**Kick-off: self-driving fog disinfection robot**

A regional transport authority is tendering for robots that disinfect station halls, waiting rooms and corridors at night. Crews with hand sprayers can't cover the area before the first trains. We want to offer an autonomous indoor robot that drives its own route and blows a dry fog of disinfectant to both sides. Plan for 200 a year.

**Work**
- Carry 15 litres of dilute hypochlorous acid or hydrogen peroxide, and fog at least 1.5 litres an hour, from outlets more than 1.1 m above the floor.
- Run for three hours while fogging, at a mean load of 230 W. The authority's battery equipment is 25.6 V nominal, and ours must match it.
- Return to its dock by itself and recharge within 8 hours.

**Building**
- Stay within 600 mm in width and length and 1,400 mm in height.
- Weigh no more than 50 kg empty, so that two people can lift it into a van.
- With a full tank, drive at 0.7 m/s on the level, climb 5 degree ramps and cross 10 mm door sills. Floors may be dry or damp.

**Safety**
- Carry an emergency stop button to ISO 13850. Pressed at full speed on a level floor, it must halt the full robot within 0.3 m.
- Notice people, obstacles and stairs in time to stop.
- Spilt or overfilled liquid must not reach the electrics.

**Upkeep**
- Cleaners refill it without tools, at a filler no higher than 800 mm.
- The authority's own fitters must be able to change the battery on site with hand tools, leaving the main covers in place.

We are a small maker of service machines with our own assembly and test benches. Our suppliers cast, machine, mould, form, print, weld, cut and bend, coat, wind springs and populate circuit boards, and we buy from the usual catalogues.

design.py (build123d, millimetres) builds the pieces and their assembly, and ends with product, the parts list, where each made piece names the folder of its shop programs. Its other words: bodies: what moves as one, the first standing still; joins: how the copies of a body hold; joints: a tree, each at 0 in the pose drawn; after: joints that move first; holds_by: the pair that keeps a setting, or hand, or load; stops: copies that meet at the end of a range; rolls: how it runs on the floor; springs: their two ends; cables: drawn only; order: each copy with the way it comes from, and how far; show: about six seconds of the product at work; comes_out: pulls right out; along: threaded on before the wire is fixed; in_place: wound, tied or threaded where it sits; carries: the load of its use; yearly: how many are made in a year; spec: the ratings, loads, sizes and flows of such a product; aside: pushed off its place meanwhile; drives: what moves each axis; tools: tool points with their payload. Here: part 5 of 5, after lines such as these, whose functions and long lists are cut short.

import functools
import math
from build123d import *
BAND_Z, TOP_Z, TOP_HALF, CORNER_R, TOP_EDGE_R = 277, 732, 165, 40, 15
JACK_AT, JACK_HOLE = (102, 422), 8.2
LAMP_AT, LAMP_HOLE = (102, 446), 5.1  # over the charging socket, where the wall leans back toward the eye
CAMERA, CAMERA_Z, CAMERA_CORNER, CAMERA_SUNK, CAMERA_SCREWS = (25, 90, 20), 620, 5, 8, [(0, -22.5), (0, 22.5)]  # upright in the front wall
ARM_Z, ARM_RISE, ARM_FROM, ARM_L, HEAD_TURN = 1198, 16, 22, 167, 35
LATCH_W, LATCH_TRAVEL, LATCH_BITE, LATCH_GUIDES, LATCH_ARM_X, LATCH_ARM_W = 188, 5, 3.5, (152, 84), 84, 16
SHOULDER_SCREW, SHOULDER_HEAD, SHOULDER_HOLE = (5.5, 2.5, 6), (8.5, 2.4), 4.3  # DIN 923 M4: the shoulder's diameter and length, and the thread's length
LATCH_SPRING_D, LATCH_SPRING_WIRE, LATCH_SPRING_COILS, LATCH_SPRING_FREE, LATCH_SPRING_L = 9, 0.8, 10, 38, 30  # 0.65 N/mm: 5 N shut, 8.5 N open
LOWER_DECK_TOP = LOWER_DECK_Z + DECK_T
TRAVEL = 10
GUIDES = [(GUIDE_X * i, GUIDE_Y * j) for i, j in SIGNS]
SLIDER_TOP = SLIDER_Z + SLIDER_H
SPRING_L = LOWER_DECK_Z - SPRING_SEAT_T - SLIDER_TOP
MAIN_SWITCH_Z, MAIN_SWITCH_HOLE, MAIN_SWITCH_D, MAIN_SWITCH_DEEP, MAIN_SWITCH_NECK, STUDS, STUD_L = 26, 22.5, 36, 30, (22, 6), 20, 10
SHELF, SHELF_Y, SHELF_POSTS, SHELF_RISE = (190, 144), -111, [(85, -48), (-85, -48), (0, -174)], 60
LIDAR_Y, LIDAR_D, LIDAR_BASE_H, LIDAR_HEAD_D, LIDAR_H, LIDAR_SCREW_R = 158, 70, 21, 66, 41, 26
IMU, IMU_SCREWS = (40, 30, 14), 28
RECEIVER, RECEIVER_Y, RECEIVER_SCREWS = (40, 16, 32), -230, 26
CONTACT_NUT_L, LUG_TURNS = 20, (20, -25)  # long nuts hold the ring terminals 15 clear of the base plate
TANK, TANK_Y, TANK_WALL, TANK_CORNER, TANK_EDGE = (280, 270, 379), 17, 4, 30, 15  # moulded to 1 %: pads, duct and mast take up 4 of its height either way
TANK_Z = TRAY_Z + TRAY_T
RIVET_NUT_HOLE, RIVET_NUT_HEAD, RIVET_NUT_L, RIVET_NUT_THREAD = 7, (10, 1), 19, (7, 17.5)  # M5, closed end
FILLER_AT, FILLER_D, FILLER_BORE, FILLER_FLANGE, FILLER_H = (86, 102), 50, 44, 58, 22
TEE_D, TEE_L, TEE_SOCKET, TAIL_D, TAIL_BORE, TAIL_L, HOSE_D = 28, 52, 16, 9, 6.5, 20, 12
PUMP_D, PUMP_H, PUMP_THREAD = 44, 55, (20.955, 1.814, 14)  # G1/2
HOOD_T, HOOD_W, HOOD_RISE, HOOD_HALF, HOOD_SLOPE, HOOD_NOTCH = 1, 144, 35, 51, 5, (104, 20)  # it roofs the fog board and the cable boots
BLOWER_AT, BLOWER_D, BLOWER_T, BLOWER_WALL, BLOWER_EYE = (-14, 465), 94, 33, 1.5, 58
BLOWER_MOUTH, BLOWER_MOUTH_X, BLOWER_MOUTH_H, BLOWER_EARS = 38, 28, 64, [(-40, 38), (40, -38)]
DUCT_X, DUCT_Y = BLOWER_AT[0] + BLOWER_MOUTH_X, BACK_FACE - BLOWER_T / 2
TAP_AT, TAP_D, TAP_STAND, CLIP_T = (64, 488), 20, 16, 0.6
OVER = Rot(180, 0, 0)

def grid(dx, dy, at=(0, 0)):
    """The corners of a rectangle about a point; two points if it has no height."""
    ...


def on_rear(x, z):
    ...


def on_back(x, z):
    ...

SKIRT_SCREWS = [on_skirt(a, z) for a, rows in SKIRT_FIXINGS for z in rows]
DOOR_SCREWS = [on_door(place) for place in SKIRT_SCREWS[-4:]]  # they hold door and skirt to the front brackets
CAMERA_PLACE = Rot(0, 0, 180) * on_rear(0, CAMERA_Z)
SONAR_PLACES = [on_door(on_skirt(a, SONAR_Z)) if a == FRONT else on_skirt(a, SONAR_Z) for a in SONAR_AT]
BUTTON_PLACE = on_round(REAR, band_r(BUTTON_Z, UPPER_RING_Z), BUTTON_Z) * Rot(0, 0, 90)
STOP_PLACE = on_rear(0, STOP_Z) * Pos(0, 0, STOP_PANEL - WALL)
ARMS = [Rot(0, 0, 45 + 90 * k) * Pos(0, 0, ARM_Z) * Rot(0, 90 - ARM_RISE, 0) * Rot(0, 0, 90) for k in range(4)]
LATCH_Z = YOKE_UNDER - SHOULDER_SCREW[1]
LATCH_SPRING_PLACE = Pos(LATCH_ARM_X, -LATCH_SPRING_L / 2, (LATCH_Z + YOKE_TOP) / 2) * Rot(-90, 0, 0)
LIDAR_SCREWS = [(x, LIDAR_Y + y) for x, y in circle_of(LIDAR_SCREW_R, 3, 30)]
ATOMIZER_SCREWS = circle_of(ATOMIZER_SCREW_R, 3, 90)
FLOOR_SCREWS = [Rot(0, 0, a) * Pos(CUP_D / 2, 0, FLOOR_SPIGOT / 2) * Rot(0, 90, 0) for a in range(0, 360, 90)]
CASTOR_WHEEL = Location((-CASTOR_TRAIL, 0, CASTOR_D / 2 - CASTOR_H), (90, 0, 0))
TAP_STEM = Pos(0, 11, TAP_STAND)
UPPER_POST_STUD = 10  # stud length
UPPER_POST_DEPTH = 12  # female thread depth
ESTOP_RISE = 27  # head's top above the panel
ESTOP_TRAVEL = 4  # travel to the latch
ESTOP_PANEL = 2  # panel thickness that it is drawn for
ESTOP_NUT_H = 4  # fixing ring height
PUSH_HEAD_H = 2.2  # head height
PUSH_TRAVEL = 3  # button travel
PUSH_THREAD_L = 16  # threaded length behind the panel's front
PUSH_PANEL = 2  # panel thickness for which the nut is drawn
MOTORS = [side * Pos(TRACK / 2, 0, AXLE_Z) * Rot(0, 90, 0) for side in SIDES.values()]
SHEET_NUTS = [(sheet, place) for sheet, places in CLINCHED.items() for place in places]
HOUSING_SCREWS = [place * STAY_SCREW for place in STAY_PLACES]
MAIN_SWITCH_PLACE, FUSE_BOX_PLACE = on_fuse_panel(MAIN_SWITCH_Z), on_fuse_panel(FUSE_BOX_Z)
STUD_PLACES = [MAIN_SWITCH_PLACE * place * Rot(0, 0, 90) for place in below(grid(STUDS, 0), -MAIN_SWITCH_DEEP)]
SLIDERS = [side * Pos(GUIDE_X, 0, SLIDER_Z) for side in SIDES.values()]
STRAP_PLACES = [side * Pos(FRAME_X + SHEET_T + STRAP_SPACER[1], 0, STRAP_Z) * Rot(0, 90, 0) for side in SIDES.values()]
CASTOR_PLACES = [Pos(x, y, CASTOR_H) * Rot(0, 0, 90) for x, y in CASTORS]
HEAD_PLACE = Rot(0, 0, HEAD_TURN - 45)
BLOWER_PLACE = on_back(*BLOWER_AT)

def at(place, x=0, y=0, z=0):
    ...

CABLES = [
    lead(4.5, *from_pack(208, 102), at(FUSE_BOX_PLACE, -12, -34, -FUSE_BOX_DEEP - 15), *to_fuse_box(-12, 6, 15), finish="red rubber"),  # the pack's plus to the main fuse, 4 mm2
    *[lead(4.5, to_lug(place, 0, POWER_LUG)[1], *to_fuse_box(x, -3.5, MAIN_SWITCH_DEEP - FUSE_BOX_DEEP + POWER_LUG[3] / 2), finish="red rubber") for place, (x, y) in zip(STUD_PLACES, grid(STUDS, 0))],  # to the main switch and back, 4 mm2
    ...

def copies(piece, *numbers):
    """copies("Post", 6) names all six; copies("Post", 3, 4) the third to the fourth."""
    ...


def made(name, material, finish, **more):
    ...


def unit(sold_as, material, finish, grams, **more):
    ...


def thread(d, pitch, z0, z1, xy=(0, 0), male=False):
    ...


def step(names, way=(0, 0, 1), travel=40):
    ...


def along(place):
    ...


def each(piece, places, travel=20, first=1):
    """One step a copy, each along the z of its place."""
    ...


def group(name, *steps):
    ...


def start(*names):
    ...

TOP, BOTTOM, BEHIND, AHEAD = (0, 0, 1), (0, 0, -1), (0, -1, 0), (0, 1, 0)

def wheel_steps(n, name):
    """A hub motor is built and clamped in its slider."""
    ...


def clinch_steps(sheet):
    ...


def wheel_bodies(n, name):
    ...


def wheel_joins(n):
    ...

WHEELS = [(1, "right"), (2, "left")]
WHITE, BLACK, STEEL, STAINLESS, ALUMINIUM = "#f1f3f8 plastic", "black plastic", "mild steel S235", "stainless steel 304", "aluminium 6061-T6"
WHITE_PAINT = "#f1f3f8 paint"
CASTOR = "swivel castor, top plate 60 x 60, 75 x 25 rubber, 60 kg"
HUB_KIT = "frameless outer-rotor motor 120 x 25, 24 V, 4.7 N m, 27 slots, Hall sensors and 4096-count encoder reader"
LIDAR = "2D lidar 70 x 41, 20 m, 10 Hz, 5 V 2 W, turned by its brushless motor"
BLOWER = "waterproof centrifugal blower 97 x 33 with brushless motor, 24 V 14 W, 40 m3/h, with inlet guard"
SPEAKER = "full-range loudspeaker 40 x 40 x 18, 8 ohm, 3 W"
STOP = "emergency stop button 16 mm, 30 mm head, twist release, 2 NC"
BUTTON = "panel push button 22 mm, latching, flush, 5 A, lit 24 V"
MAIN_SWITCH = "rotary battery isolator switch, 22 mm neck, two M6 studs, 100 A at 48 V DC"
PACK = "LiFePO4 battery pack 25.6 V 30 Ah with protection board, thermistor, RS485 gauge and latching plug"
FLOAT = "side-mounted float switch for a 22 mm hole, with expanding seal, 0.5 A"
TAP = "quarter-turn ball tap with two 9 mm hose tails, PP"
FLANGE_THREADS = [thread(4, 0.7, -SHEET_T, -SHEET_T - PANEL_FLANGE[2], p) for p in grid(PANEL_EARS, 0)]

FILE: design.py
# Screws go in with medium threadlocker, save those that touch plastics. Those in the tank are stainless A4.
SCREWS = {"Castor": "M6x10", "Castor deck": "M6x12", "Plate": "M6x16", "Cover": "M4x12", "Guard": "M5x8", "Unit": "M4x8", "Shelf": "M6x12", "Board": "M3x6", "Floor sensor": "M3x6",
          "Contact block": "M4x10", "Lower deck": "M6x16", "Bracket": "M4x10", "Upright": "M4x8", "Spacer": "M6x16", "Sensor": "M3x8", "Liner": "M3x8", "Skirt": "M4x8", "Upper deck": "M6x16",
          "Speaker": "M3x6", "Panel": "M4x6", "Tank lid": "M5x25", "Atomizer": "M4x20", "Cup": "M4x12", "Housing": "M5x20", "Foot": "M4x16", "Terminal": "M5x8",
          "Fuse panel": "M5x8", "Switch": "M4x6", "Guard top": "M3x8", "Door": "M4x10", "Yoke": "M4x8", "Camera": "M3x6", "Strap": "M6x30"}

product = {
    "name": "Mobile dry-fog disinfection robot",
    "yearly": 200,
    "pieces": {
        **made("Skirt", "ABS", WHITE), **made("Slot liner", "ABS", "#14162a plastic"), **made("Housing", "ABS", WHITE), **made("Lid", "ABS", WHITE),
        **made("Top panel", "acrylic", "#1c2030 plastic"), **made("Vent door", "PA12", WHITE_PAINT), **made("Sensor bezel", "PA12", "#39405e paint"),
        **made("Mast foot", "PVC", WHITE), **made("Mast", "PVC", WHITE), **made("Head hub", "PA12", WHITE_PAINT), **made("Head arm", "ABS", WHITE), **made("Outlet", "PVC", WHITE),
        **made("Base plate", STEEL, "black paint"), **made("Lower deck", "aluminium 5052-H32", "aluminium"), **made("Upper deck", "aluminium 5052-H32", "black anodised aluminium"),
        **made("Post", ALUMINIUM, "aluminium"), **made("Deck spacer", ALUMINIUM, "aluminium"), **made("Castor deck", STEEL, "zinc steel"),
        **made("Skirt bracket", STEEL, "black paint"), **made("Housing bracket", STEEL, "zinc steel"), **made("Screw boss", "ABS", WHITE), **made("Battery guard", STEEL, "zinc steel"), **made("Shelf", STEEL, "zinc steel"),
        **made("Battery runner", "acetal (POM)", BLACK), **made("Battery stop", STEEL, "zinc steel"), **made("Fuse panel", STEEL, "zinc steel"), **made("Service door", "ABS", WHITE),
        **made("Battery pad", "foam", "black foam"), **made("Tank pad", "foam", "black foam"), **made("Side pad", "foam", "black foam"), **made("Camera bezel", "PA12", WHITE_PAINT),
        **made("Yoke", STAINLESS, "stainless steel"), **made("Lid catch", STAINLESS, "stainless steel"), **made("Latch slide", STAINLESS, "stainless steel"),
        **made("Latch spring", STAINLESS, "stainless steel"), **made("Latch button", "PA12", WHITE_PAINT),
        **made("Guide shaft", "hardened shaft steel", "steel"), **made("Guide foot", "acetal (POM)", BLACK), **made("Spring seat", "acetal (POM)", BLACK), **made("Spring", "spring steel", "blackened steel"),
        **made("Slider", ALUMINIUM, "aluminium"), **made("Axle cap", STEEL, "zinc steel"),
        **made("Axle", "alloy steel 42CrMo4", "blackened steel"), **made("Motor shell", ALUMINIUM, "aluminium"), **made("Motor cover", ALUMINIUM, "aluminium"),
        **made("Power board", "FR4", "green"), **made("Fog board", "FR4", "green"),
        **made("Contact block", "acetal (POM)", BLACK), **made("Charging contact", "brass C360", "nickel"),
        **made("Side frame", STAINLESS, "stainless steel"), **made("Rear panel", STAINLESS, "stainless steel"), **made("Board hood", STAINLESS, "stainless steel"), **made("Drip tray", "ABS", "grey plastic"),
        **made("Tank", "HDPE", "#e4e6dc plastic"), **made("Tank gasket", "foam", "black foam"), **made("Tank lid", "PVC", "grey plastic"),
        **made("Fog cup", "PVC", "grey plastic"), **made("Cup floor", "PVC", "grey plastic"), **made("Riser", "PVC", "grey plastic"), **made("Air duct", "PA12", "dark grey plastic"),
        **{f"{use} screw": {"bought": f"ISO7380 {size}", "finish": "stainless steel"} for use, size in SCREWS.items()},
        "Axle cap screw": {"bought": "ISO4762 M6x20"},
        "Runner screw": {"bought": "ISO10642 M4x10"},
        "Thumb screw": unit("knurled thumb screw M5 x 8, with collar, head 20 x 11.5", "stainless steel 303", "stainless steel", 15.2, threads=[thread(5, 0.8, 0, -8, male=True)]),

        "Latch screw": unit("slotted shoulder screw DIN 923 M4 x 2.5, stainless", "stainless steel 303", "stainless steel", 2, threads=[thread(4, 0.7, 0, -SHOULDER_SCREW[2], male=True)]),
        "Latch nut": {"bought": "ISO4032 M4", "finish": "stainless steel"},
        "Stud nut": {"bought": "ISO4032 M6"},
        "Battery lug": unit("insulated cable lug with an M6 eye, for 4 mm2", "tinned copper", "#e2c82c plastic", 2),
        "Lid magnet": {"bought": "MAGNET 10x3"},
        "Guard standoff": {"bought": "STANDOFF M3x12"},
        "Computer standoff": {"bought": "STANDOFF M4x10"},
        "Clinch nut": {"bought": "CLINCH M6"},
        "Sheet nut": {"bought": "CLINCH M4"},
        "Housing nut": {"bought": "CLINCH M5"},
        "Strap nut": {"bought": "CLINCH M6"},
        "Strap spacer": unit("aluminium spacer sleeve 18 x 6.6 x 20", "aluminium", "aluminium", 12),
        "Lifting strap": unit("strap handle 25 wide, steel core in soft PVC, 210 between its M6 holes, 50 kg", "PVC", BLACK, 70),
        "Guide washer": {"bought": "ISO7089 M6"},
        "Contact nut": unit("brass coupling nut M5, 20 long, 8 across flats", "brass", "brass", 6.5, threads=[thread(5, 0.8, 0, CONTACT_NUT_L)]),
        "Ring terminal": unit("insulated cable lug with an M5 eye, for 1.5 mm2", "tinned copper", "#c8283c plastic", 0.7),
        "Socket nut": {"bought": "ISO4035 M8x1"},
        "Liner standoff": {"bought": "STANDOFF M3x8"},
        "Tank nut": unit("closed-end blind rivet nut M5, knurled, flat head, sheet 3-5.5, stainless A4", "stainless steel 316", "stainless steel", 3.4, threads=[thread(5, 0.8, *(-z for z in RIVET_NUT_THREAD))]),
        "Bearing inner ring": {"bought": "BEARING 6003"},
        "Bearing outer ring": {"bought": "BEARING 6003"},
        "Cover O-ring": {"bought": "ORING 116x2", "material": "rubber NBR"},
        "Mast seal": {"bought": "ORING 59x3", "material": "rubber FKM"},
        "Wave washer": unit("wave spring washer 17.2 x 21 x 0.25, for a 17 mm shaft, 30 N", "spring steel", "blackened steel", 0.3, flexible=True),
        "Gland": {"bought": "GLAND M12"},
        "Charging socket": {"bought": "JACK 5.5x2.1"},
        "Level lamp": unit("red LED 5 mm with a 12 mm flange, to glue in", "PC", "#6a2030 plastic", 0.5),
        "Key": unit("parallel key DIN6885 A 6 x 6 x 14, steel C45", "steel C45", "steel", 3.6),
        "Bush": unit("flanged plain bush 12 x 14 x 15, flange 20, plastic", "filled pa6 with solid lubricant", "dark grey plastic", 1.1),
        "Buffer washer": unit("rubber buffer washer 12 x 19 x 3", "rubber NR", "black rubber", 0.6),
        "Shaft seal": unit("rotary shaft seal 17 x 30 x 7, type A, nbr", "rubber", "black rubber", 7.4),
        "Cable bush": unit("nylon snap bushing for a 20 mm hole, 3 mm panel, 17 bore", "pa6", BLACK, 0.9, flexible=True),
        "Cable boot": unit("rubber sleeve grommet for a 20 mm hole, 3 mm panel, 16 bore, 14 high, EPDM", "rubber EPDM", "black rubber", 2.5),
        "Duct collar": unit("self-adhesive closed-cell EPDM foam tape 12 x 3", "foam", "black foam", 0.7),
        "Duct seal": unit("push-in tank seal for a 32 mm pipe in a 40 mm hole, EPDM", "rubber EPDM", "black rubber", 6),
        "Lower shelf post": unit("hexagon standoff M6 x 60, female-female, 10 across flats, brass", "brass", "brass", 37, threads=[thread(6, 1, 0, 14), thread(6, 1, SHELF_RISE, SHELF_RISE - 14)]),
        "Upper shelf post": unit("male-female hexagon standoff M6 x 60 + 10, 10 across flats, brass", "brass", "brass", 43, threads=[thread(6, 1, -1.5, -UPPER_POST_STUD, male=True), thread(6, 1, SHELF_RISE, SHELF_RISE - UPPER_POST_DEPTH)]),
        "Hood standoff": unit("male-female hexagon standoff M3 x 35 + 6, 5.5 across flats, stainless", STAINLESS, "stainless steel", 7, threads=[thread(3, 0.5, 0, -6, male=True), thread(3, 0.5, HOOD_RISE, HOOD_RISE - 7)]),
        "Board standoff": {"bought": "STANDOFF M3x12"},
        "Castor plate": unit(CASTOR, "zinc steel", "zinc steel", 86),
        "Castor fork": unit(CASTOR, "zinc steel", "zinc steel", 120),
        "Castor wheel": unit(CASTOR, "rubber", "grey", 95),
        "Stator core": unit(HUB_KIT, "electrical steel M400-50A", "steel", 720),
        "Stator windings": unit(HUB_KIT, "copper", "copper", 420),
        "Motor sensor board": unit(HUB_KIT, "FR4", "green", 14),
        "Magnet ring": unit(HUB_KIT, "steel", "nickel", 410),
        "Encoder ring": unit("magnetic encoder ring 52 x 44 x 4, 64 poles", "ferrite", "dark grey", 9),
        "Tyre": unit("solid rubber tyre 160 x 45 for a 136 rim", "rubber", "black rubber", 270),
        "Battery": unit(PACK, "ABS", "#1f62b8 plastic", 6800),
        "Battery plug": unit(PACK, "pa6", BLACK, 20),
        "Fuse box": unit("rear-entry blade fuse box, four ways, 32 V, with fuses of 30, 15, 10 and 7.5 A", "pa6", BLACK, 45, threads=FLANGE_THREADS),
        "Depth camera": unit("stereo depth camera 90 x 25 x 20, 87 x 58 degrees, 0.2 to 4 m, USB, 5 V 2.5 W", "aluminium", BLACK, 70, threads=[thread(3, 0.5, 0, 5, p) for p in CAMERA_SCREWS]),
        "Lid switch": unit("potted reed switch, self-adhesive, normally open, 0.5 A", "ABS", BLACK, 4),
        "Motor driver": unit("two-channel brushless servo driver 24 V, 2 x 15 A, CAN, with enable input", "aluminium", "black anodised aluminium", 380),
        "Computer": unit("fanless navigation computer 12 V 20 W", "aluminium", "dark grey paint", 720),
        "Router": unit("WiFi and 4G router 12 V 4 W with built-in antennas", "ABS", BLACK, 160),
        "Inertial sensor": unit("nine-axis inertial sensor 5 V, USB", "aluminium", "red anodised aluminium", 28, threads=[thread(3, 0.5, 0, 7, p) for p in grid(IMU_SCREWS, 0)]),
        "Docking receiver": unit("infrared docking receiver with range finder, 0.03 to 2 m, 5 V, RS485", "ABS", BLACK, 20, threads=[thread(3, 0.5, 0, 7, p) for p in grid(RECEIVER_SCREWS, 0)]),
        "Floor sensor": unit("time-of-flight floor-drop sensor, 0.05 to 2 m, 100 Hz, 5 V, RS485", "ABS", BLACK, 8),
        "Safety edge": unit("pressure-sensitive rubber safety edge 16 x 14.5 x 710, with 8k2 end resistor, EPDM", "rubber EPDM", "black rubber", 170),
        "Ultrasonic sensor": unit("waterproof ultrasonic sensor 20 mm in a silicone sleeve, 5 V, RS485, 0.25 to 2.5 m", "silicone", "#1b1f3c plastic", 12),
        "Lidar base": unit(LIDAR, "aluminium", BLACK, 120, threads=[thread(3, 0.5, 0, 7, (x, y - LIDAR_Y)) for x, y in LIDAR_SCREWS]),
        "Lidar head": unit(LIDAR, "PC", BLACK, 65),
        "Speaker frame": unit(SPEAKER, "zinc steel", "zinc steel", 27),
        "Speaker magnet": unit(SPEAKER, "hard ferrite", "black ferrite", 16),
        "Speaker cone": unit(SPEAKER, "paper", "black paper", 0.8, flexible=True),
        "Speaker terminals": unit(SPEAKER, "tinned brass on fibre board", "tin", 0.38),
        "Light ring": unit("blue LED strip light in an opal TPU sleeve, self-adhesive, 9 x 3 x 1565, 24 V 7 W", "TPU", "#bcd4ff plastic", 60),
        "Stop legend": unit("self-adhesive yellow legend ring 60 x 21 for a stop button", "PVC", "#e2c82c plastic", 1.5),
        "Stop button body": unit(STOP, "pa6", BLACK, 5, threads=[thread(16, 1, -9.5, -0.5, male=True)]),
        "Stop button head": unit(STOP, "pa6", "#c8283c plastic", 6),
        "Stop button nut": unit(STOP, "pa6", "grey plastic", 1.5, threads=[thread(16, 1, -ESTOP_PANEL - ESTOP_NUT_H, -ESTOP_PANEL)]),
        "Stop button contacts": unit(STOP, "pa6", "grey plastic", 5),
        "Power button body": unit(BUTTON, STAINLESS, "#35c4d4 plastic", 29, threads=[thread(22, 1, 0, -PUSH_THREAD_L, male=True)]),
        "Power button cap": unit(BUTTON, STAINLESS, "stainless steel", 5),
        "Power button nut": unit(BUTTON, "nickel brass", "nickel", 5, threads=[thread(22, 1, -PUSH_PANEL, -PUSH_PANEL - 3)]),
        "Main switch body": unit(MAIN_SWITCH, "PA6-GF30", BLACK, 85, threads=FLANGE_THREADS + [thread(6, 1, -MAIN_SWITCH_DEEP, -MAIN_SWITCH_DEEP - STUD_L, p, male=True) for p in grid(STUDS, 0)]),
        "Main switch knob": unit(MAIN_SWITCH, "pa6", "#c8283c plastic", 7),
        "Blower case": unit(BLOWER, "PBT-GF30", BLACK, 140),
        "Blower wheel": unit(BLOWER, "PBT-GF30", BLACK, 50),
        "Atomizer": unit("six-disc ultrasonic atomizer 99 x 27, 24 V 120 W, 1.8 L/h, with dry and 50 C cut-outs", "stainless steel 316", "stainless steel", 620, threads=[thread(4, 0.7, 0, 9, p) for p in ATOMIZER_SCREWS]),
        "Pump": unit("submersible brushless pump 24 V 6 W, 3 L/min, G1/2 outlet", "PP", BLACK, 110, threads=[thread(*PUMP_THREAD[:2], 0, PUMP_THREAD[2], male=True)]),
        "Riser tee": unit("PVC tee, 20 mm socket x G1/2 x 9 mm hose tail", "PVC", "grey plastic", 26, threads=[thread(*PUMP_THREAD[:2], 0, TEE_SOCKET)]),
        "Hose clamp": unit("stepless ear clamp 13.3 mm, stainless", STAINLESS, "stainless steel", 1.3),
        "Overflow clamp": unit("stepless ear clamp 17.3 mm, stainless", STAINLESS, "stainless steel", 1.7),
        "Tray clamp": unit("stepless ear clamp 25.3 mm, stainless", STAINLESS, "stainless steel", 2.5),
        "Housing plug": unit("sealed in-line plug and socket, 14-way, keyed and latched, 5 A", "pa6", BLACK, 12),
        "Ring plug": unit("round in-line plug and socket 7 mm, 2-way, keyed, 2 A", "pa6", BLACK, 2),
        "Camera plug": unit("sealed in-line USB plug and socket 10 mm, keyed", "pa6", BLACK, 4),
        "Lead clip": unit("self-adhesive stand-off clip for a 5 mm cable", "pa6", BLACK, 1.2),
        "Trunk clip": unit("self-adhesive clip for four cables of 3 to 6 mm", "pa6", BLACK, 3),
        "Float switch": unit(FLOAT, "PP", "white plastic", 18),
        "Float seal": unit(FLOAT, "rubber EPDM", "black rubber", 4),
        "Drain elbow": unit("spin-weld wall elbow with two 9 mm hose tails", "HDPE", "white plastic", 6),
        "Overflow elbow": unit("spin-weld wall elbow with a 13 mm hose tail", "HDPE", "white plastic", 8),
        "Tray outlet": unit("flanged solvent-weld outlet with a 19 mm hose tail", "ABS", "grey plastic", 3),
        "Level gauge": unit("mechanical float level gauge in a 50 mm screw cap, 370 long, 195 float travel", "PP", "white plastic", 65, threads=[thread(FILLER_D, 3, 7, FILLER_H)]),
        "Drain tap": unit(TAP, "PP", "white plastic", 14),
        "Tap lever": unit(TAP, "PP", "blue plastic", 2),
        "Tap clip": unit("spring clip for 20 mm pipe, stainless strip 0.6", "stainless spring steel 301", "stainless steel", 4, flexible=True),
        "Filler neck": unit("spin-weld filler neck 50 mm", "HDPE", "white plastic", 16, threads=[thread(FILLER_D, 3, FILLER_H, 5, male=True)]),
        "Filler cap": unit("screw cap 50 mm with liner", "PP", "#e2c82c plastic", 14, threads=[thread(FILLER_D, 3, 7, FILLER_H)]),
    },
    "bodies": {
        "frame": ["Base plate-1"],
        **wheel_bodies(*WHEELS[0]), **wheel_bodies(*WHEELS[1]),
        **{f"castor {part} {n}": [f"Castor {part}-{n}"] for n in range(1, 5) for part in ("fork", "wheel")},
        "lidar head": ["Lidar head-1"],
        "blower wheel": ["Blower wheel-1"],
        "stop head": ["Stop button head-1"],
        "power cap": ["Power button cap-1"],
        "main switch knob": ["Main switch knob-1"],
        "latch": ["Latch slide-1", "Latch button-1"],
        "tap lever": ["Tap lever-1"],
        "lid": ["Lid-1", "Top panel-1", "Mast foot-1", "Mast-1", "Head hub-1", *copies("Head arm", 4), *copies("Foot screw", 4), "Mast seal-1", *copies("Outlet", 4), "Lid catch-1", "Lid magnet-1"],
    },
    "joins": [
        *wheel_joins(1), *wheel_joins(2),
        *[[piece, "Castor deck-1", "press"] for piece in copies("Clinch nut", 16) + copies("Computer standoff", 4)],
        *[[standoff, "Battery guard-1", "press"] for standoff in copies("Guard standoff", 2)],
        *[[f"Strap nut-{k + 1}", f"Side frame-{k // 2 + 1}", "press"] for k in range(4)],
        *[[f"Sheet nut-{k + 1}", sheet, "press"] for k, (sheet, place) in enumerate(SHEET_NUTS)],
        *[join for n in range(1, 5) for join in ([f"Housing nut-{n}", f"Housing bracket-{n}", "press"], [f"Screw boss-{n}", "Housing-1", "glue"])],
        *[[f"Buffer washer-{k + 1}", f"Guide shaft-{k % 4 + 1}", "press"] for k in range(8)],
        *[[bush, "Lower deck-1", "snap"] for bush in copies("Cable bush", 3)], *[[boot, "Upper deck-1", "press"] for boot in copies("Cable boot", 2)],
        *[[f"Board standoff-{k + 1}", sheet, "press"] for k, sheet in enumerate(["Shelf-1"] * 4 + ["Rear panel-1"] * 4)],
        *[[standoff, "Lower deck-1", "press"] for standoff in copies("Liner standoff", 4)],
        *[join for n in range(1, 4) for join in ([f"Sensor bezel-{n}", "Service door-1" if n == 2 else "Skirt-1", "glue"], [f"Ultrasonic sensor-{n}", f"Sensor bezel-{n}", "press"])],
        ["Drip tray-1", "Upper deck-1", "glue"], *[[clip, "Base plate-1", "glue"] for clip in copies("Lead clip", 2)], ["Stop legend-1", "Housing-1", "glue"], ["Duct collar-1", "Blower case-1", "glue"],  # adhesive tape
        ["Safety edge-1", "Base plate-1", "glue"], ["Tray outlet-1", "Drip tray-1", "glue"],
        ["Light ring-1", "Skirt-1", "glue"], ["Light ring-2", "Housing-1", "glue"], ["Level lamp-1", "Housing-1", "glue"], ["Vent door-1", "Housing-1", "snap"],
        ["Battery pad-1", "Battery stop-1", "glue"], *[[f"{pad}-{n}", f"Side frame-{n}", "glue"] for pad in ("Tank pad", "Side pad") for n in (1, 2)], ["Drain tap-1", "Tap clip-1", "clamp"],
        ["Trunk clip-1", "Battery guard-1", "glue"], ["Lid switch-1", "Yoke-1", "glue"], ["Lid magnet-1", "Lid catch-1", "glue"], ["Latch button-1", "Latch slide-1", "glue"], ["Camera bezel-1", "Housing-1", "glue"],
        *[[nut, "Tank-1", "press"] for nut in copies("Tank nut", 6)],  # they are upset behind the wall
        *[[seal, "Tank-1", "press"] for seal in copies("Float seal", 2) + ["Duct seal-1"]], ["Air duct-1", "Duct seal-1", "press"],
        ["Overflow clamp-1", "Overflow elbow-1", "crimp"], ["Tray clamp-1", "Tray outlet-1", "crimp"],
        ["Hose clamp-1", "Drain elbow-1", "crimp"], *[[clamp, "Drain tap-1", "crimp"] for clamp in copies("Hose clamp", 2, 3)],
        *[[fitting, "Tank-1", "weld"] for fitting in copies("Filler neck", 2) + ["Drain elbow-1", "Overflow elbow-1"]],  # spin welds
        ["Fog cup-1", "Tank lid-1", "glue"], ["Riser-1", "Cup floor-1", "glue"], ["Riser tee-1", "Riser-1", "glue"],  # PVC cement
        ["Mast seal-1", "Mast foot-1", "press"],  # it is stretched into its groove, as are the motor covers' rings
        ["Top panel-1", "Lid-1", "glue"], ["Mast-1", "Mast foot-1", "glue"], ["Head hub-1", "Mast-1", "glue"],
        *[[f"Head arm-{n}", other, "glue"] for n in range(1, 5) for other in ("Head hub-1", f"Outlet-{n}")],
    ],
    "joints": [
        *[{"name": f"{name} suspension", "type": "slide", "on": "frame", "moves": f"{name} slider", "at": at(SLIDERS[n - 1]), "axis": TOP, "range": [-TRAVEL, TRAVEL], "holds_by": "load"} for n, name in WHEELS],
        *[{"name": f"{name} wheel", "type": "hinge", "on": f"{name} slider", "moves": f"{name} wheel", "at": at(MOTORS[n - 1]), "axis": [-1, 0, 0]} for n, name in WHEELS],
        *[{"name": f"castor swivel {k + 1}", "type": "hinge", "on": "frame", "moves": f"castor fork {k + 1}", "at": at(place), "axis": TOP} for k, place in enumerate(CASTOR_PLACES)],
        *[{"name": f"castor wheel {k + 1}", "type": "hinge", "on": f"castor fork {k + 1}", "moves": f"castor wheel {k + 1}", "at": at(place * CASTOR_WHEEL), "axis": [-1, 0, 0]} for k, place in enumerate(CASTOR_PLACES)],
        {"name": "lidar", "type": "hinge", "on": "frame", "moves": "lidar head", "at": [0, LIDAR_Y, LOWER_DECK_TOP + LIDAR_BASE_H], "axis": TOP},
        {"name": "blower", "type": "hinge", "on": "frame", "moves": "blower wheel", "at": at(BLOWER_PLACE, z=10), "axis": BEHIND},
        {"name": "stop button", "type": "slide", "on": "frame", "moves": "stop head", "at": at(STOP_PLACE, z=ESTOP_RISE), "axis": along(STOP_PLACE * OVER), "range": [0, ESTOP_TRAVEL], "holds_by": ["Stop button head-1", "Stop button body-1"]},
        {"name": "power button", "type": "slide", "on": "frame", "moves": "power cap", "at": at(BUTTON_PLACE, z=PUSH_HEAD_H), "axis": along(BUTTON_PLACE * OVER), "range": [0, PUSH_TRAVEL], "holds_by": ["Power button cap-1", "Power button body-1"]},
        {"name": "main switch", "type": "hinge", "on": "frame", "moves": "main switch knob", "at": at(MAIN_SWITCH_PLACE), "axis": along(MAIN_SWITCH_PLACE), "range": [0, 90], "holds_by": ["Main switch knob-1", "Main switch body-1"]},
        {"name": "drain tap", "type": "hinge", "on": "frame", "moves": "tap lever", "at": at(on_back(*TAP_AT) * TAP_STEM), "axis": BEHIND, "range": [0, 90], "holds_by": ["Tap lever-1", "Drain tap-1"]},
        {"name": "lid latch", "type": "slide", "on": "frame", "moves": "latch", "at": [0, 0, LATCH_Z], "axis": AHEAD, "range": [0, LATCH_TRAVEL]},
        {"name": "lid", "type": "slide", "on": "frame", "moves": "lid", "at": [0, 0, TOP_Z], "axis": TOP, "range": [0, 70], "after": {"lid latch": LATCH_TRAVEL}, "comes_out": True,
         "holds_by": ["Lid catch-1", "Latch slide-1"]},  # lifted off to refill
    ],
    "stops": [{"joint": f"{name} suspension", "at": end, "between": [f"Bush-{4 * n - 1 + lower}", f"Buffer washer-{3 * n - 2 + 4 * (1 - lower)}"]} for n, name in WHEELS for lower, end in enumerate((TRAVEL, -TRAVEL))]
    + [{"joint": "lid", "at": 0, "between": ["Lid-1", "Side frame-1"]}] + [{"joint": "lid latch", "at": end, "between": ["Latch slide-1", "Latch screw-1"]} for end in (0, LATCH_TRAVEL)],
    "springs": [{"copy": f"Spring-{k + 1}", "from": ["right slider" if x > 0 else "left slider", [x, y, SLIDER_TOP]], "to": ["frame", [x, y, SLIDER_TOP + SPRING_L]]} for k, (x, y) in enumerate(GUIDES)]
    + [{"copy": "Latch spring-1", "from": ["latch", at(LATCH_SPRING_PLACE)], "to": ["frame", at(LATCH_SPRING_PLACE, z=LATCH_SPRING_L)]}],
    "drives": [
        *[{"joint": f"{name} wheel", "by": [f"Stator core-{n}", f"Magnet ring-{n}"], "rated": 4.7, "peak": 10, "speed": 1080} for n, name in WHEELS],
        {"joint": "lidar", "by": ["Lidar base-1", "Lidar head-1"], "rated": 0.01, "peak": 0.02, "speed": 3600},
        {"joint": "blower", "by": ["Blower case-1", "Blower wheel-1"], "rated": 0.025, "peak": 0.05, "speed": 21600},
    ],
    "rolls": {"along": [0, 1, 0], "wheels": [[f"{name} wheel", f"Tyre-{n}"] for n, name in WHEELS] + [[f"castor wheel {n}", f"Castor wheel-{n}"] for n in range(1, 5)]},
    "tools": [{"on": "Tank-1", "at": [0, TANK_Y, TANK_Z + 110], "payload_kg": 15}],
    "carries": [{"on": ["Tank-1"], "newtons": 150}],
    "cables": CABLES,
    "order": [
        start("Base plate-1"),
        step(copies("Post", 5) + copies("Guide shaft", 4) + copies("Lower shelf post", 8)), step(copies("Guide washer", 4), BOTTOM, 10), step(copies("Plate screw", 9) + copies("Castor deck screw", 8), BOTTOM, 20),
        step("Safety edge-1", (0, 0.7071, -0.7071), 40),
        group("contacts", start("Contact block-1"), step(copies("Charging contact", 2), BOTTOM, 20), step(copies("Contact nut", 2), TOP, 15)),
        step("@contacts", BOTTOM, 20), step(copies("Contact block screw", 2), BOTTOM, 15), step(copies("Ring terminal", 2), TOP, 10), step(copies("Terminal screw", 2), TOP, 15),
        step(copies("Lead clip", 2) + ["Motor driver-1"], TOP, 80), step(copies("Unit screw", 3, 6), TOP, 15),
        group("castor deck", start("Castor deck-1"), step(copies("Clinch nut", 16), TOP, 10), step(copies("Computer standoff", 4), BOTTOM, 15),
              *[step([f"Castor {part}-{n}" for part in ("plate", "fork", "wheel")], BOTTOM, 40) for n in range(1, 5)], step(copies("Castor screw", 16), BOTTOM, 15),
              step(copies("Battery runner", 2), TOP, 10), step(copies("Runner screw", 4), TOP, 15)),
        step("@castor deck", TOP, 240), step(copies("Castor deck screw", 9, 13), TOP, 20),
        group("guard", start("Battery guard-1"), step(copies("Guard standoff", 2), BOTTOM, 15), step("Trunk clip-1", (1, 0, 0), 15)),
        step("@guard", TOP, 140), step(copies("Guard screw", 4), TOP, 15),
        group("fuse panel", start("Fuse panel-1"), *[step(names, along(FUSE_BOX_PLACE * OVER), 60) for names in ("Fuse box-1", ["Main switch body-1", "Main switch knob-1"])],
              step(copies("Switch screw", 4), along(FUSE_BOX_PLACE), 15), *each("Battery lug", STUD_PLACES), *each("Stud nut", STUD_PLACES)),
        step("@fuse panel", TOP, 140), step(copies("Fuse panel screw", 2), TOP, 140),
        step(copies("Guide foot", 4), TOP, 200), step(copies("Buffer washer", 4), TOP, 200),
        *[s for n, name in WHEELS for s in (*wheel_steps(n, name), step(f"@{name} wheel unit", TOP, 240))],
        step(copies("Buffer washer", 5, 8), TOP, 100), step(copies("Spring", 4), TOP, 100), step(copies("Spring seat", 4), TOP, 100),
        step("Computer-1", TOP, 140), step(copies("Unit screw", 7, 10), TOP, 15), step(copies("Upper shelf post", 3), TOP, 20),
        group("shelf", start("Shelf-1"), step(copies("Board standoff", 4), BOTTOM, 15)), step("@shelf", TOP, 80), step(copies("Shelf screw", 3), TOP, 20), step("Power board-1", TOP, 70), step(copies("Board screw", 4), TOP, 15),
        group("lower deck", start("Lower deck-1"), *clinch_steps("Lower deck-1"), step(copies("Liner standoff", 4), BOTTOM, 15), step(copies("Cable bush", 3), TOP, 10),
              step(copies("Skirt bracket", 6) + ["Docking receiver-1"], BOTTOM), step(copies("Bracket screw", 12), BOTTOM, 15), step(copies("Sensor screw", 6, 7), TOP, 15),
              step(copies("Deck spacer", 6) + ["Inertial sensor-1", "Router-1"]), step(copies("Unit screw", 2), TOP, 15), step(["Lidar base-1", "Lidar head-1"]),
              step(copies("Spacer screw", 6) + copies("Sensor screw", 5), BOTTOM, 20)),
        step("@lower deck", TOP, 200), step(copies("Guide washer", 5, 8), TOP, 10), step(copies("Lower deck screw", 9) + copies("Guard top screw", 2), TOP, 20),
        step("Slot liner-1", TOP, 60), step(copies("Liner screw", 4), TOP, 15),
        *[group(f"bracket {n}", start(f"Housing bracket-{n}"), *clinch_steps(f"Housing bracket-{n}"), step(f"Housing nut-{n}", along(HOUSING_SCREWS[n - 1] * OVER), 10)) for n in range(1, 5)],
        group("rear panel", start("Rear panel-1"), *clinch_steps("Rear panel-1"), step(copies("Board standoff", 5, 8), (0, 1, 0), 15), step(["Blower case-1", "Blower wheel-1"], BEHIND), step("Tap clip-1", BEHIND, 20), step(copies("Panel screw", 3), BEHIND, 30),
              step("Duct collar-1", TOP, 15), step("Fog board-1", BEHIND, 30), step(copies("Hood standoff", 4), BEHIND, 15)),
        group("tray", start("Drip tray-1"), step("Tray outlet-1", BOTTOM, 10), step("Tray clamp-1", BOTTOM, 20)),
        group("upper deck", start("Upper deck-1"), step(copies("Cable boot", 2), TOP, 10), step(copies("Floor sensor", 4), BOTTOM, 15), step(copies("Floor sensor screw", 8), BOTTOM, 15), *[step(f"@bracket {n}") for n in range(1, 5)],
              step([f"Speaker {part}-1" for part in ("frame", "magnet", "cone", "terminals")], BOTTOM, 25), step(copies("Speaker screw", 4), BOTTOM, 15),
              step("@tray", TOP, 130), step("@rear panel"), step(copies("Upright screw", 11), BOTTOM, 15)),
        step("@upper deck"), step(copies("Upper deck screw", 5, 6), TOP, 20), step(["Drain tap-1", "Tap lever-1"], BEHIND, 30),
        group("cup floor", start("Cup floor-1"), step("Atomizer-1"), step(copies("Atomizer screw", 3), BOTTOM, 20), step("Riser-1", BOTTOM, 15), step("Riser tee-1", BOTTOM, 25), step("Pump-1", BOTTOM, 25)),
        group("fog insert", start("Tank lid-1"), step(copies("Gland", 2), TOP, 15), step("Fog cup-1", BOTTOM, 25), step("@cup floor", BOTTOM, 50), *each("Cup screw", FLOOR_SCREWS)),
        group("tank", start("Tank-1"), step(copies("Filler neck", 2), TOP, 15), step(["Drain elbow-1", "Overflow elbow-1"], BEHIND, 30), step("Overflow clamp-1", BOTTOM, 20), step(copies("Tank nut", 6), TOP, 25),
              *[step([f"Float switch-{n}", f"Float seal-{n}"], BEHIND, 70) for n in (1, 2)],
              step("Duct seal-1", BEHIND, 15), step("Air duct-1", BEHIND, 20), step("Tank gasket-1", TOP, 10), step("@fog insert", TOP, 390), step(copies("Tank lid screw", 6), TOP, 30), step("Filler cap-1", TOP, 20), step("Level gauge-1", TOP, 400)),
        step("@tank", TOP, 260), step(["Hose clamp-1", "Hose clamp-3"], TOP, 20), step("Hose clamp-2", BOTTOM, 20),
        step("Board hood-1", BEHIND, 60), step(copies("Board screw", 5, 8), BEHIND, 15), step(["Housing plug-1", "Camera plug-1"], BEHIND, 30),
        *[s for n, name in WHEELS for s in (group(f"{name} frame", start(f"Side frame-{n}"), *clinch_steps(f"Side frame-{n}"), step(f"Tank pad-{n}", BOTTOM, 20),
                                                  step(f"Side pad-{n}", along(MOTORS[n - 1] * OVER), 20), step(copies("Strap nut", 2 * n - 1, 2 * n), along(MOTORS[n - 1] * OVER), 10)), step(f"@{name} frame", TOP, 400))], step(copies("Upper deck screw", 4), TOP, 20),
        group("yoke", start("Latch slide-1"), step("Latch spring-1", TOP, 15), step("Yoke-1", TOP, 30), step(copies("Latch screw", 4), BOTTOM, 15), step(copies("Latch nut", 4) + ["Lid switch-1"], TOP, 10), step("Latch button-1", BEHIND, 15)),
        step("@yoke"), step(copies("Yoke screw", 4), TOP, 15),
        # Both light rings are adhesive strips that are laid round their covers
        group("skirt", start("Skirt-1"), *[step(f"Sensor bezel-{n}", along(SONAR_PLACES[n - 1]), 20) for n in (1, 3)], {"put": ["Light ring-1"], "in_place": "wound"}),
        step("Ring plug-1", TOP, 30), step("@skirt", TOP, 700), *each("Skirt screw", SKIRT_SCREWS[:-4]),
        step("Battery-1", AHEAD, 300), step("Battery plug-1", AHEAD, 120),
        group("battery stop", start("Battery stop-1"), step("Battery pad-1", BEHIND, 15)), {"put": ["@battery stop"], "path": [[0, 0, 6], [0, 120, 0]]}, step(copies("Thumb screw", 2), TOP, 15),
        group("service door", start("Service door-1"), step("Sensor bezel-2", along(SONAR_PLACES[1]), 20)),
        step("@service door", AHEAD), *each("Door screw", DOOR_SCREWS), *each("Ultrasonic sensor", SONAR_PLACES, 30),
        group("housing", start("Housing-1"), *each("Screw boss", [place * OVER for place in HOUSING_SCREWS]), step("Stop legend-1", along(STOP_PLACE), 10), step(["Stop button body-1", "Stop button head-1"], along(STOP_PLACE), 20),
              step("Stop button nut-1", along(STOP_PLACE * OVER), 15), step("Stop button contacts-1", along(STOP_PLACE * OVER), 10),
              step(["Power button body-1", "Power button cap-1"], along(BUTTON_PLACE)), step("Power button nut-1", along(BUTTON_PLACE * OVER), 35),
              step("Charging socket-1", along(on_rear(*JACK_AT)), 20), step("Socket nut-1", along(on_rear(*JACK_AT) * OVER), 15), step("Level lamp-1", along(on_rear(*LAMP_AT) * OVER), 15),
              step("Camera bezel-1", along(CAMERA_PLACE), 20), step("Depth camera-1", along(CAMERA_PLACE), 30), step(copies("Camera screw", 2), along(CAMERA_PLACE * OVER), 15),
              {"put": ["Light ring-2"], "in_place": "wound"}),
        step("@housing", TOP, 460), *each("Housing screw", HOUSING_SCREWS, 30), step("Vent door-1", BEHIND, 20),
        *[s for n in (1, 2) for s in (step(copies("Strap spacer", 2 * n - 1, 2 * n), along(STRAP_PLACES[n - 1]), 40), step(f"Lifting strap-{n}", along(STRAP_PLACES[n - 1]), 40),
                                      step(copies("Strap screw", 2 * n - 1, 2 * n), along(STRAP_PLACES[n - 1]), 40))],
        group("head", start("Head hub-1"), *[s for piece in ("Head arm", "Outlet") for s in each(piece, [HEAD_PLACE * arm for arm in ARMS])]),
        group("lid", start("Lid-1"), step("Top panel-1", TOP, 20), step("Mast foot-1", TOP, 50), step("Lid catch-1", BOTTOM, 60), step(copies("Foot screw", 4), BOTTOM, 20),
              step("Lid magnet-1", (-1, 0, 0), 10), step("Mast seal-1", BOTTOM, 15), step("Mast-1", TOP, 30), step("@head", TOP, 25)),
        {**step("@lid", TOP, 70), "aside": {name: [0, LATCH_TRAVEL, 0] for name in ("Latch slide-1", "Latch button-1")}},
    ],
    "show": [
        {"move": {"power button": PUSH_TRAVEL}, "light": True, "seconds": 0.5},
        {"move": {"roll": 600, "lidar": 1440, "blower": 2160}, "seconds": 2.5, "steady": True},
        {"move": {"right suspension": 6, "left suspension": 6, "roll": 700, "lidar": 1800, "blower": 2700}, "seconds": 0.5, "steady": True},
        {"move": {"right suspension": 0, "left suspension": 0, "roll": 800, "lidar": 2160, "blower": 3240}, "seconds": 0.5, "steady": True},
        {"move": {**{f"castor swivel {n}": 180 for n in range(1, 5)}, "lidar": 2520, "blower": 3780}, "seconds": 0.6},
        {"move": {"roll": 400, "lidar": 3600, "blower": 5400}, "seconds": 2},
    ],
    "spec": {
        "size": [516, 516, 1262],
        "grams": 45000,
        "volts": 25.6, "watts": 230, "run_hours": 3,
        "flows": [{"of": "air", "bar": 0.003, "in": [DUCT_X, DUCT_Y, BLOWER_AT[1] + BLOWER_MOUTH_H + 5], "out": at(HEAD_PLACE * arm, z=ARM_L - 3), "bore": 16} for arm in ARMS],
    },
}
